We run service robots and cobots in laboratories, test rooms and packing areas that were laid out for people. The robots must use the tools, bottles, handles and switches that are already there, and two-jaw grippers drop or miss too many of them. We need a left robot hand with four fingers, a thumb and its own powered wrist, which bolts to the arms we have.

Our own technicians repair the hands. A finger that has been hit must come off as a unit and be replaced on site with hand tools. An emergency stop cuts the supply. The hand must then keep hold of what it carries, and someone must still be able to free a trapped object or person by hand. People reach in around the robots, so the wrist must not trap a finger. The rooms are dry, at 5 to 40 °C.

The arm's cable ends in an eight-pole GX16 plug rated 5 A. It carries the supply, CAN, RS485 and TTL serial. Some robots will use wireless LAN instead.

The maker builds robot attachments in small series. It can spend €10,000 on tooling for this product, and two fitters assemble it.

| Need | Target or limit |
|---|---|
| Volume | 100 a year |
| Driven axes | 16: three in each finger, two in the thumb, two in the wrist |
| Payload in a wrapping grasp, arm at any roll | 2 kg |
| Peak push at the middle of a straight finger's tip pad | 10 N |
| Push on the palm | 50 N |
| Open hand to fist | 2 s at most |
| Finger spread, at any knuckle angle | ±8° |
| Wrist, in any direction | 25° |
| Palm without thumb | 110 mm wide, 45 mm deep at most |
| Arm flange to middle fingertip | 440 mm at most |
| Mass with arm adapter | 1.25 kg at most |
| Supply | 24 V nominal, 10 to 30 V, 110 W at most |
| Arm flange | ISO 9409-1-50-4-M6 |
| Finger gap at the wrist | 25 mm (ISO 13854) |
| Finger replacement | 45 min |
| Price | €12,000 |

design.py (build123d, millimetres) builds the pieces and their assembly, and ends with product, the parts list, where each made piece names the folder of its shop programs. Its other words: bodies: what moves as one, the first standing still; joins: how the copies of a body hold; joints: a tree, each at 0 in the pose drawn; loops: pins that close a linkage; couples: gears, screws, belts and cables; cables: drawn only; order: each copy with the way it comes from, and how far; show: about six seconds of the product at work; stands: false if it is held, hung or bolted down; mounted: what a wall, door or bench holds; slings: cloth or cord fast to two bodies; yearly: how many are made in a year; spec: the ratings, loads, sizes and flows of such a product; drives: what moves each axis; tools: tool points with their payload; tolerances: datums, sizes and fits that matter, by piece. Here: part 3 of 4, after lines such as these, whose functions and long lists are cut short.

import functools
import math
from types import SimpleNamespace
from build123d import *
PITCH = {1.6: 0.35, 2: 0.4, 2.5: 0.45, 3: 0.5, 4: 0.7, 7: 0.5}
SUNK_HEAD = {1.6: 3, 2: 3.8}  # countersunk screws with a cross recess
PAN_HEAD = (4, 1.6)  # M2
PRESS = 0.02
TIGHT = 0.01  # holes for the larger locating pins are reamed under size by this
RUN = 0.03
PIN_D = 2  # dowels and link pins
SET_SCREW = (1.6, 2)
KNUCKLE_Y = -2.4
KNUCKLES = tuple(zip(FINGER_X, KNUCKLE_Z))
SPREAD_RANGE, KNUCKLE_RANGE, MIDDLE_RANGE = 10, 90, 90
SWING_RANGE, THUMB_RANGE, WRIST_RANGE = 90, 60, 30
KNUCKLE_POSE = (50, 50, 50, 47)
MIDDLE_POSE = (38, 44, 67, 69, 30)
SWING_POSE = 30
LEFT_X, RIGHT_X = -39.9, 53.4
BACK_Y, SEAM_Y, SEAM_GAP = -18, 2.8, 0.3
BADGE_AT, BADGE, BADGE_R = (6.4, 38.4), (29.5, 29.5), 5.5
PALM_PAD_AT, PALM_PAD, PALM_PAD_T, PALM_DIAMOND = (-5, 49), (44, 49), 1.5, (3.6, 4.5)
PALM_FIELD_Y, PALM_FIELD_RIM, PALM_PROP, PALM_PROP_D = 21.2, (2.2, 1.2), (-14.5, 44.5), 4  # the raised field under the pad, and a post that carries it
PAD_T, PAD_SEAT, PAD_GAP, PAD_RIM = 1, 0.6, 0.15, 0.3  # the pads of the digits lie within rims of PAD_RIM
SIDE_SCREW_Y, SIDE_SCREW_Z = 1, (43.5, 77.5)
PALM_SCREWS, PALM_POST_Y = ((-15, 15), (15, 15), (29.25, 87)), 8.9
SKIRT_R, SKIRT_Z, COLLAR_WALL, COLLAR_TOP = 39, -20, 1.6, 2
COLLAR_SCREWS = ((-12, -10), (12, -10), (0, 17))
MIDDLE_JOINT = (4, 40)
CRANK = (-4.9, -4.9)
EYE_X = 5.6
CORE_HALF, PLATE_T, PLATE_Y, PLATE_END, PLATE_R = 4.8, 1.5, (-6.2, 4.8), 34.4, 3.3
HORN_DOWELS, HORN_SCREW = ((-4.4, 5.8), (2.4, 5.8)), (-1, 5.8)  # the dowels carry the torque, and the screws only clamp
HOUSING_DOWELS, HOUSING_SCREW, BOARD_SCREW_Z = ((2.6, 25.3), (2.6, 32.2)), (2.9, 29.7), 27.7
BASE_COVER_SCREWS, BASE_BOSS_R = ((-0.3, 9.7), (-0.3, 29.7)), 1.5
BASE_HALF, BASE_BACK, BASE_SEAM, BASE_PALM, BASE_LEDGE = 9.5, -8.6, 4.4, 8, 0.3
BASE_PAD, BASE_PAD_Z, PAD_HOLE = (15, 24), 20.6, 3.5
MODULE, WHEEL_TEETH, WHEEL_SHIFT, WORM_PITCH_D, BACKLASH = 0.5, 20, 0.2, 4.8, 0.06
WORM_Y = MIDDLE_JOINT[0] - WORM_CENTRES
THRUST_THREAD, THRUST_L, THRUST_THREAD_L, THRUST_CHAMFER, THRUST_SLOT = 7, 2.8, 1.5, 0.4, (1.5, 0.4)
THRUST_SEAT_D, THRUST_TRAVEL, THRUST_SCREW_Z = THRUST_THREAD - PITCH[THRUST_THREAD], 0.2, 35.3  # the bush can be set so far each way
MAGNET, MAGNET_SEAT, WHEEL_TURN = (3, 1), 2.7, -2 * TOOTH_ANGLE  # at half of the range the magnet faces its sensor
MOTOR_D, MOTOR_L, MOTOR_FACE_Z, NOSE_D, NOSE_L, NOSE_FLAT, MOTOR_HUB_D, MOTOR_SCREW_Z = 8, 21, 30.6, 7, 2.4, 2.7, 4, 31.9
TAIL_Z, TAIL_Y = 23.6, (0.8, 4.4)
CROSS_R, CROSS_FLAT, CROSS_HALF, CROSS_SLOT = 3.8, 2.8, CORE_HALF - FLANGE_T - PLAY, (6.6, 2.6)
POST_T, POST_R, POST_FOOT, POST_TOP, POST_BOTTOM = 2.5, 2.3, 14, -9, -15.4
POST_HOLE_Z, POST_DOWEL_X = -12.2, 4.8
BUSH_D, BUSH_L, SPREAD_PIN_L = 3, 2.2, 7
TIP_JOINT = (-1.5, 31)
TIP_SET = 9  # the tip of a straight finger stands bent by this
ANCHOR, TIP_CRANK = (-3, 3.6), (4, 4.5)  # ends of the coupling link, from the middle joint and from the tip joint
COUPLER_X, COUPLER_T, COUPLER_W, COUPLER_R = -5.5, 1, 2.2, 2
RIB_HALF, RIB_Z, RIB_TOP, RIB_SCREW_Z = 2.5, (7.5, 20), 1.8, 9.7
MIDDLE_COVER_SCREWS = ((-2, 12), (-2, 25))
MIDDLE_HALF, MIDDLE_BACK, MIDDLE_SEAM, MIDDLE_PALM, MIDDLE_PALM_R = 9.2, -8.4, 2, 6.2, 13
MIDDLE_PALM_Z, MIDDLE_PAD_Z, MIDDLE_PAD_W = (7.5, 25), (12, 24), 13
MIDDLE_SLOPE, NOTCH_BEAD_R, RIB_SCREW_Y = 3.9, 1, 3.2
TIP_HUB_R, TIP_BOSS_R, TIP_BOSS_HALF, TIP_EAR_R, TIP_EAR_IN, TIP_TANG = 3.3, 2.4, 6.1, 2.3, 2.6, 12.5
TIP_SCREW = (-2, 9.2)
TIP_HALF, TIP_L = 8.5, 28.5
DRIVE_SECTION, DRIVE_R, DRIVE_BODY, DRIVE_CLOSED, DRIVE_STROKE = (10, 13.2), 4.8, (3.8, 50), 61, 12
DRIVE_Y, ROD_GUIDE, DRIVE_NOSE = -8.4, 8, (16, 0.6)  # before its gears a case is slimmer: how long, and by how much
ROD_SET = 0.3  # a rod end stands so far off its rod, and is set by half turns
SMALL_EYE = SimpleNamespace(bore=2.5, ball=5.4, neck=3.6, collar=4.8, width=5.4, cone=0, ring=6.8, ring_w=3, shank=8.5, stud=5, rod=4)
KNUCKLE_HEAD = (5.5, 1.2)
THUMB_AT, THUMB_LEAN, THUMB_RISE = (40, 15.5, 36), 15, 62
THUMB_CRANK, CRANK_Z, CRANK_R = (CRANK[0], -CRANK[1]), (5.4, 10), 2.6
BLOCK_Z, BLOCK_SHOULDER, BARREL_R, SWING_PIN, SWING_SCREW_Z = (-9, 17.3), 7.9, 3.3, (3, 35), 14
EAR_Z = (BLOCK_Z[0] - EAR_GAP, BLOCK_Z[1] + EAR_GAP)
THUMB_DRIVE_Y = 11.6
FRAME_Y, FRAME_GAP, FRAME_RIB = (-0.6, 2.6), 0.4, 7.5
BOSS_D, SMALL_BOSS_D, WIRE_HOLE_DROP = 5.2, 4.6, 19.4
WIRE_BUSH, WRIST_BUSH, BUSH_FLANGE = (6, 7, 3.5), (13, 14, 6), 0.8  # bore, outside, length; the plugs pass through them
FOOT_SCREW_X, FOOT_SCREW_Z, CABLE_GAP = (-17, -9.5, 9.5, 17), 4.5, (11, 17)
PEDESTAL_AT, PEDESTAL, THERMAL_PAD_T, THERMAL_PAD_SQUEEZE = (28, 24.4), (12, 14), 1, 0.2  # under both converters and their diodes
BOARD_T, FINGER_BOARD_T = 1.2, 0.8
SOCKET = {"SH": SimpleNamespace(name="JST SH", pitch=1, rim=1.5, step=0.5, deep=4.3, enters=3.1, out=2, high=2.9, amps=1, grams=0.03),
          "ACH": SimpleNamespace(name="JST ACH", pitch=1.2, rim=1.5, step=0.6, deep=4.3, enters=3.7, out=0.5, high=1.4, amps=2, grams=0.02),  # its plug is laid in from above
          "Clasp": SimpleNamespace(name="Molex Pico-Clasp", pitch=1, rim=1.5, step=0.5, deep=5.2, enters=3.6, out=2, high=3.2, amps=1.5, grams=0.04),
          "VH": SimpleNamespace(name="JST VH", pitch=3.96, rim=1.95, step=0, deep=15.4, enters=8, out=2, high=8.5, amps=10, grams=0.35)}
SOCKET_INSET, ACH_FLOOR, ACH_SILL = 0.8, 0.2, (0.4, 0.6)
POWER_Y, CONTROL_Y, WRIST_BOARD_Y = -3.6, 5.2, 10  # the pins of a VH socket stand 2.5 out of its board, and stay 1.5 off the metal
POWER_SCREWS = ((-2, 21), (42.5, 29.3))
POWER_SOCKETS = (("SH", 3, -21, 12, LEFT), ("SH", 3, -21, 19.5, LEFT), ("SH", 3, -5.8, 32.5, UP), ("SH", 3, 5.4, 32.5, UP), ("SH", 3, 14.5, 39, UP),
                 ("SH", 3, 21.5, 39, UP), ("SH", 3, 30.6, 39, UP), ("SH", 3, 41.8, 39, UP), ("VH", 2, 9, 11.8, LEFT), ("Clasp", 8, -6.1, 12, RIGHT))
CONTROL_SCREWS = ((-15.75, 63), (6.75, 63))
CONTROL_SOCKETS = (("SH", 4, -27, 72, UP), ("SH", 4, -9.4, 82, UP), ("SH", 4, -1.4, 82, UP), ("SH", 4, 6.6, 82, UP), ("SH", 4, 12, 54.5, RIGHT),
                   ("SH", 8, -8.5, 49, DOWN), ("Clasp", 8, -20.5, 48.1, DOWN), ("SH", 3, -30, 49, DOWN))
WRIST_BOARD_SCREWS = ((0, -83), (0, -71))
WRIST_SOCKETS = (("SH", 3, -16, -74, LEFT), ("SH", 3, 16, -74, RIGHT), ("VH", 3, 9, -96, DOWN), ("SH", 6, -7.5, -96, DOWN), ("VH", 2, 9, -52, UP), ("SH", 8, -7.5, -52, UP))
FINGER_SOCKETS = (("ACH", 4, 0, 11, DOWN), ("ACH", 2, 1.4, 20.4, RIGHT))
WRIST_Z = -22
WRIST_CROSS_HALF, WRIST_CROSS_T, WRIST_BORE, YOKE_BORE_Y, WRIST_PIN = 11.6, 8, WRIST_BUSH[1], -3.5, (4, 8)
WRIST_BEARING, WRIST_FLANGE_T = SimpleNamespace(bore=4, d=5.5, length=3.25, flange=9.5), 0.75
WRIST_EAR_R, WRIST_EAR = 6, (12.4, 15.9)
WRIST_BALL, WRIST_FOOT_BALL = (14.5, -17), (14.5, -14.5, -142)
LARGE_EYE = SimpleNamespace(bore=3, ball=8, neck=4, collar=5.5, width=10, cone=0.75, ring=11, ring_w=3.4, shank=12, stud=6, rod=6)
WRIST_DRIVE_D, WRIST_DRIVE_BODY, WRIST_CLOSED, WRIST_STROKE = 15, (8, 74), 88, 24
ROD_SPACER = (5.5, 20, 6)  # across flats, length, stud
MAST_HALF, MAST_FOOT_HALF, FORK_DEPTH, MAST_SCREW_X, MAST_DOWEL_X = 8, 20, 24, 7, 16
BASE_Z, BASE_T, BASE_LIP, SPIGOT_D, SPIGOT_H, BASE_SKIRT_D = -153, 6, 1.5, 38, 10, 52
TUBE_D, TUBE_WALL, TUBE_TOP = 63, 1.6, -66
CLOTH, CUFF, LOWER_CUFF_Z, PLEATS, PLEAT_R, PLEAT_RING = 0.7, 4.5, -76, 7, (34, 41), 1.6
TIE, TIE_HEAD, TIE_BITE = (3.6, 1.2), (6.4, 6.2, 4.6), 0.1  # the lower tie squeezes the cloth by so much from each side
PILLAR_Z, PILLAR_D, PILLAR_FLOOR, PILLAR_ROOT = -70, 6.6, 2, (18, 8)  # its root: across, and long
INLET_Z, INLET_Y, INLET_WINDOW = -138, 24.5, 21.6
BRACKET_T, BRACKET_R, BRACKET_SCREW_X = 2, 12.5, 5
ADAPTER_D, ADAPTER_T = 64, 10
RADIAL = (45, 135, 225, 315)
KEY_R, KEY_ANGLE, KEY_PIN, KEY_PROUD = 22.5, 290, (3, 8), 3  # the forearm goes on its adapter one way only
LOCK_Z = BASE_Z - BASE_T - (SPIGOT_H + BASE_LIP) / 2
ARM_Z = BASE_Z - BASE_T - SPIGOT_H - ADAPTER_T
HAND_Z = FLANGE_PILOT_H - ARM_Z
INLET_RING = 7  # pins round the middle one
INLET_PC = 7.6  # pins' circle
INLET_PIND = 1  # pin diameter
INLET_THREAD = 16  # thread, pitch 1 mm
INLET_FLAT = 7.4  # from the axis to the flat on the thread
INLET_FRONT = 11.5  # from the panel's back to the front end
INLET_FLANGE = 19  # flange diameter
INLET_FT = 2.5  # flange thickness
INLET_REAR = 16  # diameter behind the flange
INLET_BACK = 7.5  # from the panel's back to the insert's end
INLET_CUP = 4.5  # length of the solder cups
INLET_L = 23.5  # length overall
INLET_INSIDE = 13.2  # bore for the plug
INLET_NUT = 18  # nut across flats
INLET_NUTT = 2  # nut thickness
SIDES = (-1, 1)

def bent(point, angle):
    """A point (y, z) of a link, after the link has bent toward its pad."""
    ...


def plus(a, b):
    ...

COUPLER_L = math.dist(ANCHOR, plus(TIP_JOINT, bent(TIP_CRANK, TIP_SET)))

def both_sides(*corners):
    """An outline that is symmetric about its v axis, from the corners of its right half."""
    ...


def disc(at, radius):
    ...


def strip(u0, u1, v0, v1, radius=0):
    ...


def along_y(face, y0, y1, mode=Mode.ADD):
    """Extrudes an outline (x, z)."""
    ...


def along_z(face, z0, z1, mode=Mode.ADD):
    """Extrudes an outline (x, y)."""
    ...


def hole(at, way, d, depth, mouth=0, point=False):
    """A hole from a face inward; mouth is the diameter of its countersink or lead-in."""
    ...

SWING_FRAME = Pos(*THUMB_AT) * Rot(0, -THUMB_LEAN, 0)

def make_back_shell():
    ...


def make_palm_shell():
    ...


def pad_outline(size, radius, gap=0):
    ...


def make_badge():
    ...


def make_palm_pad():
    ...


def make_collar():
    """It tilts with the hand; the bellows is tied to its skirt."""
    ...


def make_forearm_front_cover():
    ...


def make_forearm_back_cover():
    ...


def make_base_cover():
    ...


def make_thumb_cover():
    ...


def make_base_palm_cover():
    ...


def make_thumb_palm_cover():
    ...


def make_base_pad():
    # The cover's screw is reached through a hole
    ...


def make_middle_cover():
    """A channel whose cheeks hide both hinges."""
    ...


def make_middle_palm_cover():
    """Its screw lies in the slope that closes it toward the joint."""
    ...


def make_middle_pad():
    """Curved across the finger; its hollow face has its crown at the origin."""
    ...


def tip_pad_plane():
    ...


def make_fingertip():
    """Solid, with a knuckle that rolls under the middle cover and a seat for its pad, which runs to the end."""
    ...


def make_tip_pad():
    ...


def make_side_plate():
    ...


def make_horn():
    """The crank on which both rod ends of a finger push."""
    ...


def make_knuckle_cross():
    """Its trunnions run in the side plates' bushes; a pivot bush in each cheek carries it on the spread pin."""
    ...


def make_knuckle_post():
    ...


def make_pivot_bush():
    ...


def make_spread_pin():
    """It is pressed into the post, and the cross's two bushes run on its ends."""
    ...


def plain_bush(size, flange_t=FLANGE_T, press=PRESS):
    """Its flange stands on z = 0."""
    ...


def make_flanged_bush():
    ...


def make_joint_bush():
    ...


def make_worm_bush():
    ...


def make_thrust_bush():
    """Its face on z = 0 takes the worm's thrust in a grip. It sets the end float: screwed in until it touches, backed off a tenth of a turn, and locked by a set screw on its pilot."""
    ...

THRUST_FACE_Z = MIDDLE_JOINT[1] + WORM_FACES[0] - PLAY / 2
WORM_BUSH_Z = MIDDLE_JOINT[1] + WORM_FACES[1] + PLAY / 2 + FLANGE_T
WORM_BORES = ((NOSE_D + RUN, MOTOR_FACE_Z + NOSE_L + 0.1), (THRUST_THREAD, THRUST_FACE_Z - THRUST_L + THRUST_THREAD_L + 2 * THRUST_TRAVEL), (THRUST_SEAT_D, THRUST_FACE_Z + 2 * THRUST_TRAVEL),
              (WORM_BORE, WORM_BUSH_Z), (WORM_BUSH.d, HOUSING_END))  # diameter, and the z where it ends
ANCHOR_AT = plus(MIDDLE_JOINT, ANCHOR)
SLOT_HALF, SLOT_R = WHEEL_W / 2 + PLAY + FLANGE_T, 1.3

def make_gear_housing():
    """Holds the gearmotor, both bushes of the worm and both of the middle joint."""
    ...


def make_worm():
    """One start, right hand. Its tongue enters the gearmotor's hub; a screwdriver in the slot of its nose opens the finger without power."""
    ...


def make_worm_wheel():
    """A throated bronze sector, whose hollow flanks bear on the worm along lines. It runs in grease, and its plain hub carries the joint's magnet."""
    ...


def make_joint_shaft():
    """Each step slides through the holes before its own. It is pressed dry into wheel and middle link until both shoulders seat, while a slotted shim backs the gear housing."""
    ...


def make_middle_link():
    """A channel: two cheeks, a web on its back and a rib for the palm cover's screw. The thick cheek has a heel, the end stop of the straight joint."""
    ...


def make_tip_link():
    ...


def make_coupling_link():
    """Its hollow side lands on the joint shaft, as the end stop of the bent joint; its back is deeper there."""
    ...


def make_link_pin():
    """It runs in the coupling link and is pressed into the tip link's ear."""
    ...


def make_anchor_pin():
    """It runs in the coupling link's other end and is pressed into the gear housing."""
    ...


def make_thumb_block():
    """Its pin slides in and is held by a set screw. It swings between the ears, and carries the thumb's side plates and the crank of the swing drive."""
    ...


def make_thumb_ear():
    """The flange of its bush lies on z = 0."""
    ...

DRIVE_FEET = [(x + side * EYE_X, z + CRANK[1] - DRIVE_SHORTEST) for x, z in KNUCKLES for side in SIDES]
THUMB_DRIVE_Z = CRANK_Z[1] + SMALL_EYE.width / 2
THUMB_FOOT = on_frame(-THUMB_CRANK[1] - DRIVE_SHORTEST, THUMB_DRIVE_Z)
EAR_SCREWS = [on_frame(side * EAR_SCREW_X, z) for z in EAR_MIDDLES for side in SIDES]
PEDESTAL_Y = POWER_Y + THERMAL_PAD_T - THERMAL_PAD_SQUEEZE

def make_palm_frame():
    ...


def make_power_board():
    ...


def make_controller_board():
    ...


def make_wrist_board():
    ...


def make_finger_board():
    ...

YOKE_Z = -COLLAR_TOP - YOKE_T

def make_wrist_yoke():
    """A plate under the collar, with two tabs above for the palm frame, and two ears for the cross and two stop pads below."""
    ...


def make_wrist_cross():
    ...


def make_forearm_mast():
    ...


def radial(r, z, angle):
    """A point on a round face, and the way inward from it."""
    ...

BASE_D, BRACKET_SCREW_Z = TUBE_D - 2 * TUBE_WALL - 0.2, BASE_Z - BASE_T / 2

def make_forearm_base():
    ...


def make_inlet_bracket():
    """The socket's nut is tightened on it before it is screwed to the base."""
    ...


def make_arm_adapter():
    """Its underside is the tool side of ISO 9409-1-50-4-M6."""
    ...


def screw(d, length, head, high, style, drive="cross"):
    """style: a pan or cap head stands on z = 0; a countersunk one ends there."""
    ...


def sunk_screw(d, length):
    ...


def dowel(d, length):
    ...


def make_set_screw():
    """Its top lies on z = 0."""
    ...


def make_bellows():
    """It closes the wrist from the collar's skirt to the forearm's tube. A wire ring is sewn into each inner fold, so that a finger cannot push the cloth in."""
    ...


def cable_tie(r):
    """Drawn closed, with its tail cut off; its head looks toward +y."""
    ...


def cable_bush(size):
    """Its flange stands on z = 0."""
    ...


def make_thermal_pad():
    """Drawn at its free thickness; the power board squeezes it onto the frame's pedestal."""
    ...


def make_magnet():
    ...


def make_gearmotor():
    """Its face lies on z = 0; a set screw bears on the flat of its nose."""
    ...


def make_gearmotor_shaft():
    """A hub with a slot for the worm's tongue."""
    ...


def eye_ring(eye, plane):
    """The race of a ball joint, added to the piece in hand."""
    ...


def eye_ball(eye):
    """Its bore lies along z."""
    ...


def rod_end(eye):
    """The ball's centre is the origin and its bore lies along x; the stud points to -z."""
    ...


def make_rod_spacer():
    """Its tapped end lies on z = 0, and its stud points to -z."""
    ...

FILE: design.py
def drive_case(eye, section, body, stroke):
    """The rear ball's centre is the origin and its bore lies along y; the rod leaves along +z."""
    with BuildPart() as case:
        eye_ring(eye, Plane.XZ)
        along_z(pad_outline((eye.ball * 0.7, eye.ring_w * 0.8), 0.5), eye.ball / 2 - 0.5, body[0])
        along_z(section(0), body[0], body[1] - DRIVE_NOSE[0])
        along_z(section(DRIVE_NOSE[1]), *body)
        chamfer(case.faces().sort_by(Axis.Z)[-1].edges(), 0.6)
        Sphere(eye.ball / 2 + 0.02, mode=Mode.SUBTRACT)
        hole((0, 0, body[1]), (0, 0, -1), eye.rod + 0.06, stroke + ROD_GUIDE + 0.1)
    return case.part


def drive_rod(eye, body, closed, stroke):
    """Drawn retracted, with the origin of its case."""
    top = closed - eye.shank - ROD_SET
    with BuildPart() as rod:
        along_z(disc((0, 0), eye.rod / 2), body[1] - stroke - ROD_GUIDE, top)
        hole((0, 0, top), (0, 0, -1), eye.bore, eye.stud + 1)
    return rod.part


def socket_width(family, ways):
    return (ways - 1) * SOCKET[family].pitch + 2 * SOCKET[family].rim


def plug_section(family, ways, gap=0):
    """Keyed by a rib on its back."""
    half, high = socket_width(family, ways) / 2 - 0.6 + gap, SOCKET[family].high
    return both_sides((half, 0.5 - gap), (half, high - 0.9 + gap), (0.6 + gap, high - 0.9 + gap), (0.6 + gap, high - 0.5 + gap))


def socket(family, ways):
    """It stands on z = 0, with its mouth at y = 0 looking toward -y."""
    kind, half = SOCKET[family], socket_width(family, ways) / 2
    with BuildPart() as part:
        along_z(strip(-half, half, 0, kind.deep), 0, kind.high)
        if family == "ACH":  # open above, with a sill under the wires
            room = half - kind.step - PRESS / 2
            along_z(strip(-room, room, ACH_SILL[0] + PRESS / 2, kind.enters - PRESS / 2), ACH_FLOOR, kind.high, Mode.SUBTRACT)
            along_z(strip(-room, room, 0, kind.enters / 2), ACH_SILL[1], kind.high, Mode.SUBTRACT)
        else:
            along_y(plug_section(family, ways, -PRESS / 2), 0, kind.enters, Mode.SUBTRACT)
    return part.part


def plug(family, ways):
    kind, half = SOCKET[family], socket_width(family, ways) / 2
    with BuildPart() as part:
        if family == "ACH":
            along_z(strip(kind.step - half, half - kind.step, -kind.out, kind.enters), ACH_FLOOR, kind.high)
            along_z(strip(-half, half, 0, ACH_SILL[0]), 0, ACH_SILL[1], Mode.SUBTRACT)
        else:
            along_y(plug_section(family, ways), 0, kind.enters)
            along_z(strip(kind.step - half, half - kind.step, -kind.out, 0), 0.3, kind.high - 0.1)
    return part.part


def make_inlet_shell():
    with BuildPart() as shell:
        with BuildSketch(Plane.XY.offset(-INLET_BACK)):
            Circle(INLET_REAR / 2)
        extrude(amount=INLET_BACK)
        with BuildSketch(Plane.XY.offset(-INLET_FT)):
            Circle(INLET_FLANGE / 2)
        extrude(amount=INLET_FT)
        with BuildSketch():
            Circle(INLET_THREAD / 2)
        extrude(amount=INLET_FRONT)
        chamfer(shell.faces().sort_by(Axis.Z)[-1].edges(), 0.4)
        Cylinder(INLET_INSIDE / 2, 3 * INLET_L, mode=Mode.SUBTRACT)
        along_z(strip(-INLET_THREAD, INLET_THREAD, -INLET_THREAD, -INLET_FLAT), 0, INLET_FRONT, Mode.SUBTRACT)
        with Locations((0, INLET_INSIDE / 2, 0)):  # the slot for the plug's key
            Box(2.2, 1.2, INLET_FRONT + 1, align=(Align.CENTER, Align.CENTER, Align.MIN), mode=Mode.SUBTRACT)
    return shell.part


def make_inlet_insert():
    with BuildPart() as insert:
        with Locations((0, 0, -INLET_BACK)):
            Cylinder(INLET_INSIDE / 2 - 0.03, INLET_BACK + 1, align=(Align.CENTER, Align.CENTER, Align.MIN))
        with PolarLocations(INLET_PC / 2, INLET_RING, start_angle=90 + 180 / INLET_RING):
            Cylinder((INLET_PIND - PRESS) / 2, 3 * INLET_L, mode=Mode.SUBTRACT)
        Cylinder((INLET_PIND - PRESS) / 2, 3 * INLET_L, mode=Mode.SUBTRACT)
    return insert.part


def make_inlet_pins():
    with BuildPart() as pins:
        with BuildSketch(Plane.XY.offset(-INLET_BACK - INLET_CUP)):
            with PolarLocations(INLET_PC / 2, INLET_RING, start_angle=90 + 180 / INLET_RING):
                Circle(INLET_PIND / 2)
            Circle(INLET_PIND / 2)
        extrude(amount=INLET_L - 2)
        chamfer(pins.faces().group_by(Axis.Z)[-1].edges(), 0.2 * INLET_PIND)
        with BuildSketch(Plane.XY.offset(-INLET_BACK - INLET_CUP)):  # hollow ends for the solder
            with PolarLocations(INLET_PC / 2, INLET_RING, start_angle=90 + 180 / INLET_RING):
                Circle(0.32 * INLET_PIND)
            Circle(0.32 * INLET_PIND)
        extrude(amount=INLET_CUP - 0.5, mode=Mode.SUBTRACT)
    return pins.part


def make_inlet_nut():
    with BuildPart() as nut:
        with BuildSketch(Plane.XY.offset(BRACKET_T)):
            RegularPolygon(INLET_NUT / 2, 6, major_radius=False)
            Circle(INLET_THREAD / 2 + 0.04, mode=Mode.SUBTRACT)
        extrude(amount=INLET_NUTT)
    return nut.part


# ---------------------------------------------------------------- where the links stand

HAND = Pos(0, 0, HAND_Z)
WRIST = HAND * Pos(0, 0, WRIST_Z)
SWING = HAND * SWING_FRAME
DIGIT_NAMES = ("little", "ring", "middle", "index", "thumb")


def tip_angle(middle):
    """How far the crossed link bends the tip, for a bend of the middle joint."""
    anchor = bent(ANCHOR, -middle)
    dy, dz = anchor[0] - TIP_JOINT[0], anchor[1] - TIP_JOINT[1]
    far, crank = math.hypot(dy, dz), math.hypot(*TIP_CRANK)
    corner = math.degrees(math.acos((far ** 2 + crank ** 2 - COUPLER_L ** 2) / (2 * far * crank)))
    return math.degrees(math.atan2(dy, dz)) % 360 - corner - math.degrees(math.atan2(*TIP_CRANK)) - TIP_SET


def digit(k, root, base):
    middle_pose = MIDDLE_POSE[k]
    tip_pose = tip_angle(middle_pose)
    middle = base * Pos(0, *MIDDLE_JOINT) * Rot(-middle_pose, 0, 0)
    tip = middle * Pos(0, *TIP_JOINT) * Rot(-TIP_SET - tip_pose, 0, 0)
    a, b = bent(ANCHOR, -middle_pose), plus(TIP_JOINT, bent(TIP_CRANK, TIP_SET + tip_pose))
    coupler = middle * Pos(COUPLER_X, *a) * Rot(-math.degrees(math.atan2(b[0] - a[0], b[1] - a[1])), 0, 0)
    worm = base * Pos(0, WORM_Y, MIDDLE_JOINT[1]) * Rot(0, 0, -WHEEL_TEETH * middle_pose)
    return SimpleNamespace(k=k, name=DIGIT_NAMES[k], root=root, base=base, middle=middle, tip=tip, coupler=coupler, worm=worm, middle_pose=middle_pose, tip_pose=tip_pose)


ROOTS = [HAND * Pos(x, KNUCKLE_Y, z) for x, z in KNUCKLES]
FINGERS = [digit(k, root, root * Rot(-KNUCKLE_POSE[k], 0, 0)) for k, root in enumerate(ROOTS)]
THUMB_ROOT = SWING * Rot(0, 0, SWING_POSE + 90)  # its y points inward, against the thumb
THUMB = digit(4, THUMB_ROOT, THUMB_ROOT * Rot(THUMB_RISE, 0, 0))
DIGITS = FINGERS + [THUMB]

X, Y, Z = Vector(1, 0, 0), Vector(0, 1, 0), Vector(0, 0, 1)


def point(frame, *at):
    return (frame * Pos(*at)).position


def way(frame, *along):
    return point(frame, *along) - frame.position


def aimed(at, z_dir):
    """A place whose z looks that way."""
    return Plane(at, z_dir=z_dir).location


def sideways(side, x, at):
    """A place on one side of a link, x from its middle, with z looking outward."""
    return aimed((side * x, *at), (side, 0, 0))


def on_back(x, y, z):
    """A place in the hand with z looking out of its back."""
    return HAND * Pos(x, y, z) * Rot(90, 0, 0)


def on_palm(x, y, z):
    """A place in the hand with z looking out of its palm."""
    return HAND * Plane((x, y, z), x_dir=-X, z_dir=Y).location


def linear_drive(name, foot, ball, x_dir, closed, stroke, on, pulls):
    """A drive that hangs on its rear ball; foot and ball are places with z along the bore."""
    line = ball.position - foot.position
    case = Plane(foot.position, x_dir=x_dir, z_dir=line).location
    out = line.length - closed
    return SimpleNamespace(name=name, foot=foot, ball=ball, case=case, rod=case * Pos(0, 0, out), end=case * Pos(0, 0, line.length), out=out, stroke=stroke, on=on, pulls=pulls)


HAND_DRIVES = [linear_drive(f"{f.name} {hand} drive", on_back(x, DRIVE_Y, z), f.base * sideways(side, EYE_X, CRANK), X, DRIVE_CLOSED, DRIVE_STROKE, "palm", f"{f.name} base")
               for f in FINGERS for hand, side, (x, z) in zip(("left", "right"), SIDES, DRIVE_FEET[2 * f.k:])]
HAND_DRIVES.append(linear_drive("swing drive", on_palm(THUMB_FOOT[0], THUMB_DRIVE_Y, THUMB_FOOT[1]), THUMB.root * Pos(*THUMB_CRANK, THUMB_DRIVE_Z), way(SWING, *Z),
                                DRIVE_CLOSED, DRIVE_STROKE, "palm", "thumb base"))
WRIST_DRIVES = [linear_drive(f"{hand} wrist drive", on_back(side * WRIST_FOOT_BALL[0], *WRIST_FOOT_BALL[1:]), WRIST * sideways(side, WRIST_BALL[0], (WRIST_BALL[1], 0)), X,
                             WRIST_CLOSED + ROD_SPACER[1], WRIST_STROKE, "forearm", "palm") for hand, side in zip(("left", "right"), SIDES)]
WRIST_AXES = [WRIST * aimed((0, 0, 0), out) for out in (-X, X, -Y, Y)]  # two in the mast, two in the yoke
EARS = [SWING * Pos(0, 0, EAR_Z[0]), SWING * Pos(0, 0, EAR_Z[1]) * Rot(0, 180, 0)]
INLET = on_palm(0, INLET_Y, INLET_Z)
POWER, CONTROL, WRIST_BOARD = on_back(0, POWER_Y, 0), on_palm(0, CONTROL_Y, 0), on_palm(0, WRIST_BOARD_Y, WRIST_Z)
FINGER_BOARD = Pos(0, TAIL_Y[1] + FINGER_BOARD_T, 0) * Rot(90, 0, 0)


def sockets_on(board, thickness, rows, turn, copy, body):
    """turn is -1 on a board that faces the palm."""
    return [SimpleNamespace(kind=(family, ways), place=board * Pos(turn * x, z, thickness) * Rot(0, 0, turn * faces) * Pos(0, SOCKET_INSET, 0), board=copy, body=body)
            for family, ways, x, z, faces in rows]


POWER_PORTS = sockets_on(POWER, BOARD_T, POWER_SOCKETS, 1, "Power board-1", "palm")
CONTROL_PORTS = sockets_on(CONTROL, BOARD_T, CONTROL_SOCKETS, -1, "Controller board-1", "palm")
WRIST_PORTS = sockets_on(WRIST_BOARD, BOARD_T, WRIST_SOCKETS, -1, "Wrist board-1", "forearm")
DIGIT_PORTS, MOTOR_PORTS = zip(*(sockets_on(f.base * FINGER_BOARD, FINGER_BOARD_T, FINGER_SOCKETS, 1, f"Finger board-{f.k + 1}", f"{f.name} base") for f in DIGITS))
PORTS = {}
for port in (*POWER_PORTS, *CONTROL_PORTS, *WRIST_PORTS, *DIGIT_PORTS, *MOTOR_PORTS):
    PORTS.setdefault(port.kind, []).append(port)
    port.socket, port.plug = (f"{port.kind[0]}{port.kind[1]} {part}-{len(PORTS[port.kind])}" for part in ("socket", "plug"))

if __name__ == "__main__":
    side_plate, horn, cross, post, bush = make_side_plate(), make_horn(), make_knuckle_cross(), make_knuckle_post(), make_pivot_bush()
    housing, worm, wheel, shaft = make_gear_housing(), make_worm(), make_worm_wheel(), make_joint_shaft()
    middle_link, tip_link, coupler, link_pin, ear = make_middle_link(), make_tip_link(), make_coupling_link(), make_link_pin(), make_thumb_ear()
    base_lid, base_tray, base_pad = make_base_cover(), make_base_palm_cover(), make_base_pad()
    middle_lid, middle_tray, middle_pad = make_middle_cover(), make_middle_palm_cover(), make_middle_pad()
    fingertip, tip_pad, finger_board = make_fingertip(), make_tip_pad(), make_finger_board()
    gearmotor, gearmotor_shaft, magnet = make_gearmotor(), make_gearmotor_shaft(), make_magnet()
    flanged_bush, joint_bush, worm_bush, thrust_bush, set_screw = make_flanged_bush(), make_joint_bush(), make_worm_bush(), make_thrust_bush(), make_set_screw()
    wrist_bearing = plain_bush(WRIST_BEARING, WRIST_FLANGE_T, 0)
    case = drive_case(SMALL_EYE, lambda inset: pad_outline(DRIVE_SECTION, DRIVE_R, -inset), DRIVE_BODY, DRIVE_STROKE)
    wrist_case = drive_case(LARGE_EYE, lambda inset: disc((0, 0), WRIST_DRIVE_D / 2 - inset), WRIST_DRIVE_BODY, WRIST_STROKE)
    rod, wrist_rod = drive_rod(SMALL_EYE, DRIVE_BODY, DRIVE_CLOSED, DRIVE_STROKE), drive_rod(LARGE_EYE, WRIST_DRIVE_BODY, WRIST_CLOSED, WRIST_STROKE)
    small_end, small_ball, large_end, large_ball = rod_end(SMALL_EYE), eye_ball(SMALL_EYE), rod_end(LARGE_EYE), eye_ball(LARGE_EYE)
    knuckle_screw, drive_screw = (screw(2.5, length, *KNUCKLE_HEAD, "cap") for length in (8, 10))
    sunk_3, sunk_5, sunk_6 = (sunk_screw(1.6, length) for length in (3, 5, 6))
    sunk_m2_6, sunk_m2_8, lock_screw = sunk_screw(2, 6), sunk_screw(2, 8), screw(3, 12, 6.7, 0, "sunk", 2)
    plate_screw, post_screw = screw(1.6, 4, 3.2, 1.3, "pan"), screw(2.5, 6, 5, 2.1, "pan")
    pan_5, pan_6 = screw(2, 5, *PAN_HEAD, "pan"), screw(2, 6, *PAN_HEAD, "pan")
    frame_screw, wrist_screw, mast_screw = screw(3, 8, 5.7, 1.65, "pan", 2), screw(3, 16, 5.5, 3, "cap", 2.5), screw(4, 14, 7, 4, "cap", 3)
    spread_pin, anchor_pin = make_spread_pin(), make_anchor_pin()
    pin_6, pin_12, pin_16, mast_dowel, wrist_pin = dowel(PIN_D, 6), dowel(PIN_D, 12), dowel(PIN_D, 16), dowel(3, 10), dowel(*WRIST_PIN)
    wire_bush, wrist_bush, rod_spacer = cable_bush(WIRE_BUSH), cable_bush(WRIST_BUSH), make_rod_spacer()
    sockets, plugs = ({kind: make(*kind) for kind in PORTS} for make in (socket, plug))
    plate_x, toward_pad, on_axis = CORE_HALF + PLATE_T, Rot(-90, 0, 0), Plane.YZ.location

    assembly = Compound(children=[
        HAND * make_arm_adapter(),  # Arm adapter-1
        HAND * Pos(*radial(KEY_R, ARM_Z + ADAPTER_T + KEY_PROUD - KEY_PIN[1], KEY_ANGLE)[0]) * dowel(*KEY_PIN),  # Key dowel-1
        HAND * make_forearm_base(),  # Forearm base-1
        *[HAND * aimed(*radial(BASE_SKIRT_D / 2, LOCK_Z, angle + 45)) * Rot(180, 0, 0) * lock_screw for angle in RADIAL],  # Lock screw
        HAND * make_forearm_mast(),  # Forearm mast-1
        *[HAND * Pos(side * MAST_DOWEL_X, 0, BASE_Z - 5.5) * mast_dowel for side in SIDES],  # Mast dowel
        *[HAND * Pos(side * MAST_SCREW_X, 0, BASE_Z - BASE_T) * Rot(180, 0, 0) * mast_screw for side in SIDES],  # Mast screw
        HAND * make_forearm_front_cover(),  # Forearm front cover-1
        HAND * make_forearm_back_cover(),  # Forearm back cover-1
        *[HAND * aimed((0, side * (WRIST_EAR_R + PILLAR_FLOOR), PILLAR_Z), side * Y) * pan_6 for side in SIDES],  # Pillar screw
        *[HAND * aimed(*radial(TUBE_D / 2, BASE_Z - BASE_T / 2, angle)) * Rot(180, 0, 0) * sunk_m2_6 for angle in RADIAL],  # Tube screw
        HAND * Pos(0, INLET_Y, 0) * make_inlet_bracket(),  # Inlet bracket-1
        *[on_palm(side * BRACKET_SCREW_X, INLET_Y + BRACKET_T, BRACKET_SCREW_Z) * frame_screw for side in SIDES],  # Bracket screw
        INLET * make_inlet_shell(),  # Inlet shell-1
        INLET * make_inlet_insert(),  # Inlet insert-1
        INLET * make_inlet_pins(),  # Inlet pins-1
        INLET * make_inlet_nut(),  # Inlet nut-1
        WRIST_BOARD * make_wrist_board(),  # Wrist board-1
        *[d.case * wrist_case for d in WRIST_DRIVES],  # Wrist drive case
        *[d.rod * wrist_rod for d in WRIST_DRIVES],  # Wrist drive rod
        *[d.foot * large_ball for d in WRIST_DRIVES],  # Wrist drive ball
        *[d.end * Pos(0, 0, -LARGE_EYE.shank - ROD_SET) * rod_spacer for d in WRIST_DRIVES],  # Rod spacer
        *[d.end * large_end for d in WRIST_DRIVES],  # Wrist rod end
        *[d.ball * large_ball for d in WRIST_DRIVES],  # Wrist rod end ball
        *[place * Pos(0, 0, LARGE_EYE.width / 2) * wrist_screw for d in WRIST_DRIVES for place in (d.foot, d.ball)],  # Wrist drive screw
        WRIST * make_wrist_cross(),  # Wrist cross-1
        *[axis * Pos(0, 0, WRIST_EAR[0]) * Rot(180, 0, 0) * wrist_bearing for axis in WRIST_AXES],  # Wrist bearing
        *[axis * Pos(0, 0, WRIST_EAR[1] - WRIST_PIN[1] - 0.5) * wrist_pin for axis in WRIST_AXES],  # Wrist pin
        HAND * make_wrist_yoke(),  # Wrist yoke-1
        *[place * wrist_bush for place in (WRIST * Pos(0, 0, WRIST_CROSS_T / 2), HAND * Pos(0, YOKE_BORE_Y, YOKE_Z) * Rot(180, 0, 0))],  # Wrist cable bush
        HAND * make_collar(),  # Collar-1
        *[HAND * Pos(x, y, 0) * sunk_m2_6 for x, y in COLLAR_SCREWS],  # Collar screw
        HAND * make_bellows(),  # Bellows-1
        HAND * Pos(0, 0, SKIRT_Z + CUFF / 2) * cable_tie(SKIRT_R + CLOTH),  # Collar tie-1
        HAND * Pos(0, 0, LOWER_CUFF_Z - CUFF / 2) * cable_tie(TUBE_D / 2 + CLOTH - 2 * TIE_BITE),  # Tube tie-1

        HAND * make_palm_frame(),  # Palm frame-1
        *[on_back(x, FRAME_Y[0], FOOT_SCREW_Z) * frame_screw for x in FOOT_SCREW_X],  # Frame screw
        *[on_palm(x, FRAME_Y[1], z - WIRE_HOLE_DROP) * wire_bush for x, z in KNUCKLES],  # Cable bush
        on_back(PEDESTAL_AT[0], PEDESTAL_Y, PEDESTAL_AT[1]) * make_thermal_pad(),  # Thermal pad-1
        POWER * make_power_board(),  # Power board-1
        CONTROL * make_controller_board(),  # Controller board-1
        *[WRIST_BOARD * Pos(x, z, BOARD_T) * pan_5 for x, z in WRIST_BOARD_SCREWS],  # Board screw
        *[POWER * Pos(x, z, BOARD_T) * pan_5 for x, z in POWER_SCREWS],  # Board screw
        *[CONTROL * Pos(-x, z, BOARD_T) * pan_5 for x, z in CONTROL_SCREWS],  # Board screw
        *[port.place * sockets["SH", 3] for port in PORTS["SH", 3]],  # SH3 socket
        *[port.place * sockets["SH", 4] for port in PORTS["SH", 4]],  # SH4 socket
        *[port.place * sockets["SH", 6] for port in PORTS["SH", 6]],  # SH6 socket
        *[port.place * sockets["SH", 8] for port in PORTS["SH", 8]],  # SH8 socket
        *[port.place * sockets["VH", 2] for port in PORTS["VH", 2]],  # VH2 socket
        *[port.place * sockets["VH", 3] for port in PORTS["VH", 3]],  # VH3 socket
        *[port.place * sockets["ACH", 2] for port in PORTS["ACH", 2]],  # ACH2 socket
        *[port.place * sockets["ACH", 4] for port in PORTS["ACH", 4]],  # ACH4 socket
        *[port.place * sockets["Clasp", 8] for port in PORTS["Clasp", 8]],  # Clasp8 socket
        *[port.place * plugs["SH", 3] for port in PORTS["SH", 3]],  # SH3 plug
        *[port.place * plugs["SH", 4] for port in PORTS["SH", 4]],  # SH4 plug
        *[port.place * plugs["SH", 6] for port in PORTS["SH", 6]],  # SH6 plug
        *[port.place * plugs["SH", 8] for port in PORTS["SH", 8]],  # SH8 plug
        *[port.place * plugs["VH", 2] for port in PORTS["VH", 2]],  # VH2 plug
        *[port.place * plugs["VH", 3] for port in PORTS["VH", 3]],  # VH3 plug
        *[port.place * plugs["ACH", 2] for port in PORTS["ACH", 2]],  # ACH2 plug
        *[port.place * plugs["ACH", 4] for port in PORTS["ACH", 4]],  # ACH4 plug
        *[port.place * plugs["Clasp", 8] for port in PORTS["Clasp", 8]],  # Clasp8 plug
        *[d.case * case for d in HAND_DRIVES],  # Linear drive case
        *[d.rod * rod for d in HAND_DRIVES],  # Linear drive rod
        *[d.foot * small_ball for d in HAND_DRIVES],  # Linear drive ball
        *[d.foot * Pos(0, 0, SMALL_EYE.width / 2) * drive_screw for d in HAND_DRIVES],  # Drive screw
        HAND_DRIVES[8].ball * Pos(0, 0, SMALL_EYE.width / 2) * drive_screw,  # Drive screw-10
        *[d.end * small_end for d in HAND_DRIVES],  # Rod end
        *[d.ball * small_ball for d in HAND_DRIVES],  # Rod end ball
        *[d.ball * Pos(0, 0, SMALL_EYE.width / 2) * knuckle_screw for d in HAND_DRIVES[:8]],  # Knuckle screw
        HAND * make_back_shell(),  # Back shell-1
        *[HAND * aimed((x, SIDE_SCREW_Y, z), out) * pan_5 for x, out in ((LEFT_X, -X), (RIGHT_X, X)) for z in SIDE_SCREW_Z],  # Side screw
        on_back(BADGE_AT[0], BACK_Y + PAD_SEAT, BADGE_AT[1]) * make_badge(),  # Badge-1
        HAND * make_palm_shell(),  # Palm shell-1
        *[on_palm(x, PALM_POST_Y + 2, z) * pan_6 for x, z in PALM_SCREWS],  # Palm screw
        on_palm(PALM_PAD_AT[0], PALM_FIELD_Y - PAD_SEAT, PALM_PAD_AT[1]) * make_palm_pad(),  # Palm pad-1

        *[f.root * post for f in FINGERS],  # Knuckle post
        *[f.root * Pos(side * POST_DOWEL_X, -POST_T / 2, POST_HOLE_Z) * toward_pad * pin_6 for f in FINGERS for side in SIDES],  # Post dowel
        *[f.root * aimed((0, -POST_T / 2, POST_HOLE_Z), -Y) * post_screw for f in FINGERS],  # Post screw
        *[f.tip * sideways(side, TIP_BOSS_HALF, (0, 0)) * Rot(180, 0, 0) * bush for f in DIGITS for side in SIDES],  # Pivot bush
        *[f.root * aimed((0, side * (CROSS_SLOT[1] / 2 + BUSH_L), 0), -side * Y) * bush for f in FINGERS for side in SIDES],  # Pivot bush
        *[f.root * cross for f in FINGERS],  # Knuckle cross
        *[f.root * Pos(0, -SPREAD_PIN_L / 2, 0) * toward_pad * spread_pin for f in FINGERS],  # Spread pin
        *[f.base * sideways(side, CORE_HALF, (0, 0)) * Rot(180, 0, 0) * flanged_bush for f in FINGERS for side in SIDES],  # Flanged bush
        *[f.base * horn for f in FINGERS],  # Horn

        THUMB.root * make_thumb_block(),  # Thumb block-1
        *[place * ear for place in EARS],  # Thumb ear
        *[on_back(x, FRAME_Y[0], z) * sunk_m2_8 for x, z in EAR_SCREWS],  # Ear screw
        *[place * flanged_bush for place in EARS],  # Flanged bush
        THUMB.root * Pos(0, 0, (sum(EAR_Z) - SWING_PIN[1]) / 2) * dowel(SWING_PIN[0] - TIGHT, SWING_PIN[1]),  # Swing pin-1
        THUMB.root * sideways(1, (SWING_PIN[0] - TIGHT) / 2 + SET_SCREW[1], (0, SWING_SCREW_Z)) * set_screw,  # Swing screw-1
        THUMB.base * make_thumb_cover(),  # Thumb cover-1
        THUMB.base * make_thumb_palm_cover(),  # Thumb palm cover-1

        *[f.base * Pos(side * (CORE_HALF + PLATE_T / 2), 0, 0) * side_plate for f in DIGITS for side in SIDES],  # Side plate
        *[f.base * sideways(1, -6, at) * pin_12 for f in DIGITS for at in HORN_DOWELS + HOUSING_DOWELS],  # Plate dowel
        *[f.base * sideways(side, plate_x, at) * plate_screw for f in DIGITS for side in SIDES for at in (HORN_SCREW, HOUSING_SCREW)],  # Plate screw
        *[f.base * housing for f in DIGITS],  # Gear housing
        *[f.base * Pos(0, WORM_Y, MOTOR_FACE_Z) * gearmotor for f in DIGITS],  # Gearmotor
        *[f.worm * Pos(0, 0, MOTOR_FACE_Z - MIDDLE_JOINT[1]) * gearmotor_shaft for f in DIGITS],  # Gearmotor shaft
        *[f.worm * worm for f in DIGITS],  # Worm
        *[f.base * sideways(1, NOSE_FLAT + SET_SCREW[1], (WORM_Y, MOTOR_SCREW_Z)) * set_screw for f in DIGITS],  # Motor screw
        *[f.base * Pos(0, WORM_Y, THRUST_FACE_Z) * thrust_bush for f in DIGITS],  # Thrust bush
        *[f.base * sideways(1, (THRUST_SEAT_D - RUN) / 2 + SET_SCREW[1], (WORM_Y, THRUST_SCREW_Z)) * set_screw for f in DIGITS],  # Thrust screw
        *[f.base * Pos(0, WORM_Y, WORM_BUSH_Z) * Rot(180, 0, 0) * worm_bush for f in DIGITS],  # Worm bush
        *[f.base * sideways(1, -SLOT_HALF, MIDDLE_JOINT) * flanged_bush for f in DIGITS],  # Flanged bush
        *[f.base * sideways(-1, -SLOT_HALF, MIDDLE_JOINT) * joint_bush for f in DIGITS],  # Joint bush
        *[f.base * sideways(1, -TIP_BOSS_HALF, ANCHOR_AT) * anchor_pin for f in DIGITS],  # Anchor pin
        *[f.base * FINGER_BOARD * finger_board for f in DIGITS],  # Finger board
        *[f.base * base_lid for f in FINGERS],  # Base cover
        *[f.base * sideways(side, BASE_HALF, at) * sunk_5 for f in DIGITS for side in SIDES for at in BASE_COVER_SCREWS],  # Base cover screw
        *[f.base * base_tray for f in FINGERS],  # Base palm cover
        *[f.base * Pos(0, BASE_PALM, BOARD_SCREW_Z) * toward_pad * sunk_6 for f in DIGITS],  # Base palm screw
        *[f.base * Pos(0, BASE_PALM, BASE_PAD_Z) * toward_pad * base_pad for f in FINGERS],  # Base pad

        *[f.middle * on_axis * Rot(0, 0, WHEEL_TURN) * wheel for f in DIGITS],  # Worm wheel
        *[f.middle * on_axis * shaft for f in DIGITS],  # Joint shaft
        *[f.middle * on_axis * Rot(0, 0, WHEEL_TURN) * sideways(1, MAGNET_SEAT, (0, 0)) * magnet for f in DIGITS],  # Magnet
        *[f.middle * middle_link for f in DIGITS],  # Middle link
        *[f.middle * sideways(1, -8, TIP_JOINT) * pin_16 for f in DIGITS],  # Tip pin
        *[f.middle * middle_lid for f in DIGITS],  # Middle cover
        *[f.middle * sideways(side, MIDDLE_HALF, at) * sunk_3 for f in DIGITS for side in SIDES for at in MIDDLE_COVER_SCREWS],  # Middle cover screw
        *[f.middle * middle_tray for f in DIGITS],  # Middle palm cover
        *[f.middle * Pos(0, RIB_SCREW_Y, RIB_SCREW_Z) * toward_pad * sunk_5 for f in DIGITS],  # Middle palm screw
        *[f.middle * Pos(0, MIDDLE_PALM, sum(MIDDLE_PAD_Z) / 2) * toward_pad * middle_pad for f in DIGITS],  # Middle pad
        *[f.coupler * coupler for f in DIGITS],  # Coupling link
        *[f.tip * tip_link for f in DIGITS],  # Tip link
        *[f.tip * sideways(1, -TIP_BOSS_HALF, TIP_CRANK) * link_pin for f in DIGITS],  # Link pin
        *[f.tip * fingertip for f in DIGITS],  # Fingertip
        *[f.tip * sideways(side, TIP_HALF, TIP_SCREW) * sunk_6 for f in DIGITS for side in SIDES],  # Fingertip screw
        *[f.tip * tip_pad_plane().location * tip_pad for f in DIGITS],  # Tip pad
    ])


# ---------------------------------------------------------------- the product

def nth(name, k, each=1):
    """The copies of a piece that belong to number k, counted from 0."""
    return [f"{name}-{k * each + j + 1}" for j in range(each)]


def own(k, *names, each=1):
    return [copy for name in names for copy in nth(name, k, each)]


def made(name, material, finish, **more):
    return {name: {"folder": name.lower().replace(" ", "_"), "material": material, "finish": finish, **more}}


def bought(name, what, material, finish, grams, **more):
    return {name: {"bought": what, "material": material, "finish": finish, "grams": grams, **more}}


def thread(male, d, z0, z1, pitch=None):
    return [{"male": male, "d": d, "pitch": pitch or PITCH[d], "from": [0, 0, z0], "to": [0, 0, z1]}]


def sunk_piece(name, d, length):
    return bought(name, f"countersunk screw ISO 7046 M{d}x{length}, cross recess", "steel", "blackened steel", round(0.007 * d * d * (length + 1), 2), threads=thread(True, d, (d - SUNK_HEAD[d]) / 2, -length))


LINEAR = "micro linear servo actuator 10 x 13.2, 8 V 0.7 A, 100 N, stroke 12, 12.6 mm/s, self-locking, with position sensor, driver and rear ball eye"
WRIST_LINEAR = "linear servo actuator 10-30 V 10 W, 180 N, stroke 24, 15 mm/s, self-locking, with position sensor, driver and rear ball eye"
GEARMOTOR = "coreless planetary gear motor 8 mm, 8 V, 125:1, 200 rpm, 0.06 N m at 0.4 A rated, 0.1 N m at 0.67 A peak, with slotted hub"
INLET_NAME = "GX aviation connector, 16 mm panel socket with flat, 8 pins, 125 V, 5 A"
WHITE, ALLOY, STAINLESS = "#d9d9dc plastic", "aluminium 7075-T6", "stainless steel 304"

pieces = {}
for name in ("Back shell", "Palm shell", "Collar", "Forearm front cover", "Forearm back cover", "Base cover", "Base palm cover", "Thumb cover", "Thumb palm cover", "Middle cover", "Middle palm cover", "Fingertip"):
    pieces |= made(name, "resin", WHITE)
for name in ("Badge", "Palm pad", "Base pad", "Middle pad", "Tip pad"):
    pieces |= made(name, "rubber", "black rubber")
for name in ("Palm frame", "Gear housing", "Middle link", "Tip link", "Thumb block", "Thumb ear", "Wrist yoke", "Wrist cross"):
    pieces |= made(name, ALLOY, "aluminium")
for name in ("Forearm mast", "Forearm base", "Arm adapter"):
    pieces |= made(name, "aluminium 6061-T6", "aluminium")
for name in ("Side plate", "Inlet bracket"):
    pieces |= made(name, STAINLESS, "stainless steel")
pieces |= made("Knuckle post", "alloy steel 42CrMo4", "nickel")  # bought quenched and tempered, as for spread pin and shaft
pieces |= made("Coupling link", "nickel silver", "nickel")
for name in ("Horn", "Knuckle cross", "Anchor pin", "Link pin"):
    pieces |= made(name, "stainless steel 303", "stainless steel")
for name in ("Spread pin", "Joint shaft"):
    pieces |= made(name, "alloy steel 42CrMo4", "steel")
pieces |= made("Worm", "case-hardening steel 16MnCr5", "steel")
for name in ("Worm wheel", "Pivot bush", "Flanged bush", "Joint bush", "Worm bush"):
    pieces |= made(name, "phosphor bronze", "bronze")
pieces |= made("Thrust bush", "phosphor bronze", "bronze", threads=thread(True, THRUST_THREAD, THRUST_THREAD_L - THRUST_L, -THRUST_L))
pieces["Gear housing"]["threads"] = [{"male": False, "d": THRUST_THREAD, "pitch": PITCH[THRUST_THREAD], "from": [0, WORM_Y, WORM_BORES[0][1]], "to": [0, WORM_Y, WORM_BORES[1][1]]}]
for name in ("Power board", "Controller board", "Wrist board", "Finger board"):
    pieces |= made(name, "FR4", "green plastic")
for name, size in {"Lock screw": "ISO10642 M3x12", "Mast screw": "ISO4762 M4x14", "Wrist drive screw": "ISO4762 M3x16", "Frame screw": "ISO7380 M3x8", "Board screw": "ISO7045 M2x5",
                   "Post screw": "ISO7045 M2.5x6", "Plate screw": "ISO7045 M1.6x4", "Mast dowel": "ISO2338 3x10", "Wrist pin": "ISO2338 4x8", "Post dowel": "ISO2338 2x6",
                   "Key dowel": "ISO2338 3x8", "Plate dowel": "ISO2338 2x12", "Tip pin": "ISO2338 2x16", "Bracket screw": "ISO7380 M3x8", "Motor screw": "ISO4026 M1.6x2", "Thrust screw": "ISO4026 M1.6x2",
                   "Swing screw": "ISO4026 M1.6x2"}.items():
    pieces[name] = {"bought": size}
for name, size in {"Side screw": "ISO7045 M2x5", "Palm screw": "ISO7045 M2x6", "Pillar screw": "ISO7045 M2x6"}.items():
    pieces[name] = {"bought": size, "finish": "blackened steel"}
for name, d, length in (("Tube screw", 2, 6), ("Collar screw", 2, 6), ("Ear screw", 2, 8), ("Base cover screw", 1.6, 5), ("Base palm screw", 1.6, 6), ("Middle cover screw", 1.6, 3),
                        ("Middle palm screw", 1.6, 5), ("Fingertip screw", 1.6, 6)):
    pieces |= sunk_piece(name, d, length)
for name, length in (("Knuckle screw", 8), ("Drive screw", 10)):
    pieces |= bought(name, f"low head screw M2.5x{length}, cross recess", "stainless steel", "nickel", 0.55, threads=thread(True, 2.5, 0, -length))
pieces |= bought("Swing pin", "ground pin 3 h8 x 35", "stainless steel", "stainless steel", 1.9)
pieces |= bought("Wrist bearing", "flanged plain bush 4 x 5.5 x 4, flange 9.5, plastic", "filled pa6 with solid lubricant", "dark grey plastic", 0.12)
pieces |= bought("Bellows", "sewn round bellows of coated fabric with six 1 mm wire rings, cuffs 78 and 63, 15 to 90 long", "fabric", "light grey fabric", 16)
for name in ("Collar tie", "Tube tie"):
    pieces |= bought(name, "cable tie 3.6 x 300, nylon, 180 N", "pa66", "natural white nylon", 1.2, flexible=True)
for name, what, eye, closed, grams in (("Linear drive", LINEAR, SMALL_EYE, DRIVE_CLOSED, (19, 2, 0.5)), ("Wrist drive", WRIST_LINEAR, LARGE_EYE, WRIST_CLOSED, (48, 7, 2))):
    pieces |= bought(f"{name} case", what, "aluminium", "dark grey paint", grams[0])
    pieces |= bought(f"{name} rod", what, "stainless steel", "stainless steel", grams[1], threads=thread(False, eye.bore, closed - eye.shank - ROD_SET, closed - eye.shank - ROD_SET - eye.stud - 1))
    pieces |= bought(f"{name} ball", what, "bearing steel", "blackened steel", grams[2])
for name, what, eye, grams in (("Rod end", "miniature rod end M2.5, male, bore 2.5, tilts 14 deg", SMALL_EYE, (0.8, 0.5)), ("Wrist rod end", "high-angle rod end M3, male, bore 3, tilts 34 deg", LARGE_EYE, (2, 2))):
    pieces |= bought(name, what, "steel", "chrome", grams[0], threads=thread(True, eye.bore, -eye.shank, -eye.shank - eye.stud))
    pieces |= bought(f"{name} ball", what, "bearing steel", "blackened steel", grams[1])
pieces |= bought("Rod spacer", "hex spacer M3 x 20, male and female, 5.5 across flats", "stainless steel", "stainless steel", 4.1,
                 threads=thread(False, LARGE_EYE.bore, 0, -LARGE_EYE.stud - 1) + thread(True, LARGE_EYE.bore, -ROD_SPACER[1], -sum(ROD_SPACER[1:])))
pieces |= bought("Gearmotor", GEARMOTOR, "steel", "steel", 6.2)
pieces |= bought("Gearmotor shaft", GEARMOTOR, "steel", "steel", 0.2)
for name, size, grams in (("Cable bush", WIRE_BUSH, 0.05), ("Wrist cable bush", WRIST_BUSH, 0.2)):
    pieces |= bought(name, "flanged nylon cable bush {} x {} x {}".format(*size), "PA6", "black plastic", grams)
pieces |= bought("Thermal pad", "soft thermal gap pad {} x {} x {}, 3 W/mK, insulating, self-adhesive on one side".format(*PEDESTAL, THERMAL_PAD_T), "silicone", "grey rubber", 0.5)
pieces |= bought("Magnet", "disc magnet 3 x 1, NdFeB N52, magnetised along its axis", "NdFeB", "nickel", 0.05)
pieces |= bought("Inlet shell", INLET_NAME, "zinc alloy, nickel plated", "nickel", 9.6, threads=thread(True, INLET_THREAD, 0, INLET_FRONT, 1))
pieces |= bought("Inlet insert", INLET_NAME, "phenolic", "black plastic", 1.2)
pieces |= bought("Inlet pins", INLET_NAME, "brass, silver plated", "brass", 0.91)
pieces |= bought("Inlet nut", INLET_NAME, "brass, nickel plated", "nickel", 1.4, threads=thread(False, INLET_THREAD, BRACKET_T, BRACKET_T + INLET_NUTT, 1))
for family, ways in PORTS:
    for part in ("socket", "plug"):
        pieces |= bought(f"{family}{ways} {part}", f"{SOCKET[family].name} connector {part}, {ways} pins, {SOCKET[family].amps} A a pin", "PA6", "#ece6d2 plastic", round(ways * SOCKET[family].grams, 2))

EAR_BUSHES = nth("Flanged bush", len(FINGERS), 2)
for f in DIGITS:
    f.small_bush, f.cross_bushes = f"Flanged bush-{2 * len(FINGERS) + 3 + f.k}", nth("Pivot bush", len(DIGITS) + f.k, 2)

bodies = {"forearm": [], "wrist cross": ["Wrist cross-1", "Wrist cable bush-1", *nth("Wrist pin", 0, 4)],
          "palm": ["Wrist yoke-1", "Wrist cable bush-2", *nth("Wrist bearing", 1, 2), *nth("Wrist rod end ball", 0, 2), "Wrist drive screw-2", "Wrist drive screw-4", "Collar-1", *nth("Collar screw", 0, 3), "Collar tie-1",
                   "Palm frame-1", *own(0, "Frame screw", "Side screw", "Knuckle post", "Post screw", "Ear screw", "Cable bush", each=4), "Thermal pad-1", "Power board-1", "Controller board-1",
                   *own(1, "Board screw", each=2), *own(2, "Board screw", each=2), *own(0, "Linear drive ball", "Drive screw", each=9), "Back shell-1", "Badge-1", "Palm shell-1",
                   *nth("Palm screw", 0, 3), "Palm pad-1", *nth("Post dowel", 0, 8), *nth("Spread pin", 0, 4), *nth("Thumb ear", 0, 2), *EAR_BUSHES]}
joints, loops, couples, drives = [], [], [], []
# Screws and rod ends go in with threadlocker, which is not listed
joins = [["Back shell-1", "Badge-1", "glue"], ["Palm shell-1", "Palm pad-1", "glue"], ["Thermal pad-1", "Palm frame-1", "glue"], ["Key dowel-1", "Arm adapter-1", "press"]]
joins += [["Collar tie-1", "Bellows-1", "tie"], ["Collar tie-1", "Collar-1", "clamp"], ["Tube tie-1", "Bellows-1", "tie"]]
joins += [["Inlet insert-1", "Inlet shell-1", "crimp"], ["Inlet pins-1", "Inlet insert-1", "press"]]
joins += [["Wrist cable bush-1", "Wrist cross-1", "press"], ["Wrist cable bush-2", "Wrist yoke-1", "press"], *([bush, "Palm frame-1", "press"] for bush in nth("Cable bush", 0, 4))]
joins += [[pin, "Forearm base-1", "press"] for pin in nth("Mast dowel", 0, 2)]
joins += [[bush, ear, "press"] for bush, ear in zip(EAR_BUSHES, nth("Thumb ear", 0, 2))]
for j in range(1, 5):
    joins += [[f"Wrist bearing-{j}", "Forearm mast-1" if j < 3 else "Wrist yoke-1", "press"], [f"Wrist pin-{j}", "Wrist cross-1", "press"]]


def hinge(name, on, moves, frame, axis, limits=None):
    joints.append({"name": name, "type": "hinge", "on": on, "moves": moves, "at": frame.position, "axis": way(frame, *axis), **({"range": [round(v, 1) for v in limits]} if limits else {})})


def drive(joint, k, piece, rated, peak, speed, shares=None):
    parts = {"Gearmotor": ("Gearmotor", "Gearmotor shaft")}.get(piece, (f"{piece} case", f"{piece} rod"))
    drives.append({"joint": joint, "by": own(k, *parts), "rated": rated, "peak": peak, "speed": speed, **({"with": shares} if shares else {})})


# The controller keeps the wrist inside a cone of 30 degrees, and the digits clear of each other and of the palm.
# A finger has its full spread at every angle of its knuckle.
hinge("wrist bend", "forearm", "wrist cross", WRIST, -X, (-WRIST_RANGE, WRIST_RANGE))

hinge("wrist tilt", "wrist cross", "palm", WRIST, Y, (-WRIST_RANGE, WRIST_RANGE))
drive("wrist bend", 0, "Wrist drive", 5.3, 6.1, 50, "wrist tilt")
drive("wrist tilt", 1, "Wrist drive", 4.5, 5.2, 59, "wrist bend")

for f in DIGITS:
    k, (base, middle, tip, screw_body, link) = f.k, (f"{f.name} {part}" for part in ("base", "middle", "tip", "worm", "coupler"))
    bodies[base] = [*own(k, "Gear housing", "Gearmotor", "Motor screw", "Thrust bush", "Thrust screw", "Worm bush", "Joint bush", "Anchor pin", "Finger board", "Base palm screw"), f.small_bush,
                    *nth("Side plate", k, 2), *own(k, "Plate dowel", "Plate screw", "Base cover screw", each=4)]
    bodies[screw_body] = own(k, "Worm", "Gearmotor shaft")
    bodies[middle] = [*own(k, "Middle link", "Worm wheel", "Joint shaft", "Magnet", "Tip pin", "Middle cover", "Middle palm cover", "Middle palm screw", "Middle pad"), *nth("Middle cover screw", k, 4)]
    bodies[tip] = [*own(k, "Tip link", "Link pin", "Fingertip", "Tip pad"), *own(k, "Pivot bush", "Fingertip screw", each=2)]
    bodies[link] = nth("Coupling link", k)
    joins += [[*own(k, a, b), how] for a, b, how in (
        ("Worm bush", "Gear housing", "press"), ("Joint bush", "Gear housing", "press"), ("Anchor pin", "Gear housing", "press"), ("Joint shaft", "Worm wheel", "press"), ("Joint shaft", "Middle link", "press"),
        ("Magnet", "Worm wheel", "glue"), ("Tip pin", "Middle link", "press"), ("Link pin", "Tip link", "press"), ("Middle pad", "Middle palm cover", "glue"), ("Tip pad", "Fingertip", "glue"))]
    joins += [[f.small_bush, f"Gear housing-{k + 1}", "press"], *([bush, f"Tip link-{k + 1}", "press"] for bush in nth("Pivot bush", k, 2))]
    joins += [[pin, block, "press"] for pin, block in zip(nth("Plate dowel", k, 4), ["Thumb block-1" if f is THUMB else f"Horn-{k + 1}"] * 2 + [f"Gear housing-{k + 1}"] * 2)]
    if f is THUMB:
        bodies[base] += ["Thumb block-1", "Swing pin-1", "Swing screw-1", "Thumb cover-1", "Thumb palm cover-1", "Rod end ball-9", "Drive screw-10"]
        hinge("thumb swing", "palm", base, SWING, Z, (-SWING_POSE, SWING_RANGE - SWING_POSE))
        drive("thumb swing", 8, "Linear drive", 0.47, 0.69, 104)  # 100 N on a crank of 6.9
    else:
        bodies[f"{f.name} cross"] = [f"Knuckle cross-{k + 1}", *f.cross_bushes]
        bodies[base] += [*own(k, "Horn", "Base cover", "Base palm cover", "Base pad"), *own(k, "Flanged bush", "Rod end ball", "Knuckle screw", each=2)]
        joins += [[*own(k, "Spread pin", "Knuckle post"), "press"], [*own(k, "Base pad", "Base palm cover"), "glue"], *([bush, f"Knuckle cross-{k + 1}", "press"] for bush in f.cross_bushes)]
        for j in (2 * k + 1, 2 * k + 2):
            joins += [[f"Flanged bush-{j}", f"Side plate-{j}", "press"], [f"Post dowel-{j}", "Palm frame-1", "press"]]
        hinge(f"{f.name} spread", "palm", f"{f.name} cross", f.root, Y, (-SPREAD_RANGE, SPREAD_RANGE))
        hinge(f"{f.name} knuckle", f"{f.name} cross", base, f.root, -X, (-KNUCKLE_POSE[k], KNUCKLE_RANGE - KNUCKLE_POSE[k]))
        drive(f"{f.name} spread", 2 * k, "Linear drive", 0.79, 1.12, 126, f"{f.name} knuckle")  # 2 x 100 N, 5.6 from the axis
        drive(f"{f.name} knuckle", 2 * k + 1, "Linear drive", 0.96, 1.38, 104, f"{f.name} spread")  # 2 x 100 N on a crank of 6.9
    f.bend, top = ("thumb bend", THUMB_RANGE) if f is THUMB else (f"{f.name} middle joint", MIDDLE_RANGE)
    hinge(f.bend, base, middle, f.middle, -X, (-f.middle_pose, top - f.middle_pose))
    hinge(f"{f.name} tip joint", middle, tip, f.tip, -X, (-f.tip_pose, tip_angle(top) - f.tip_pose))
    hinge(f"{f.name} anchor", base, link, f.coupler, -X)
    hinge(f"{f.name} worm", base, screw_body, f.worm, Z)
    loops.append({"between": [link, tip], "at": point(f.tip, COUPLER_X, *TIP_CRANK), "axis": way(f.tip, *X)})
    couples.append({"follows": f"{f.name} worm", "drive": f.bend, "ratio": -WHEEL_TEETH, "between": own(k, "Worm", "Worm wheel")})
    drive(f.bend, k, "Gearmotor", 0.4, 0.7, 60)  # through a worm of 20:1 at 35% with its thrust face, which locks itself; the peak gives 10 N on the pad of a straight finger
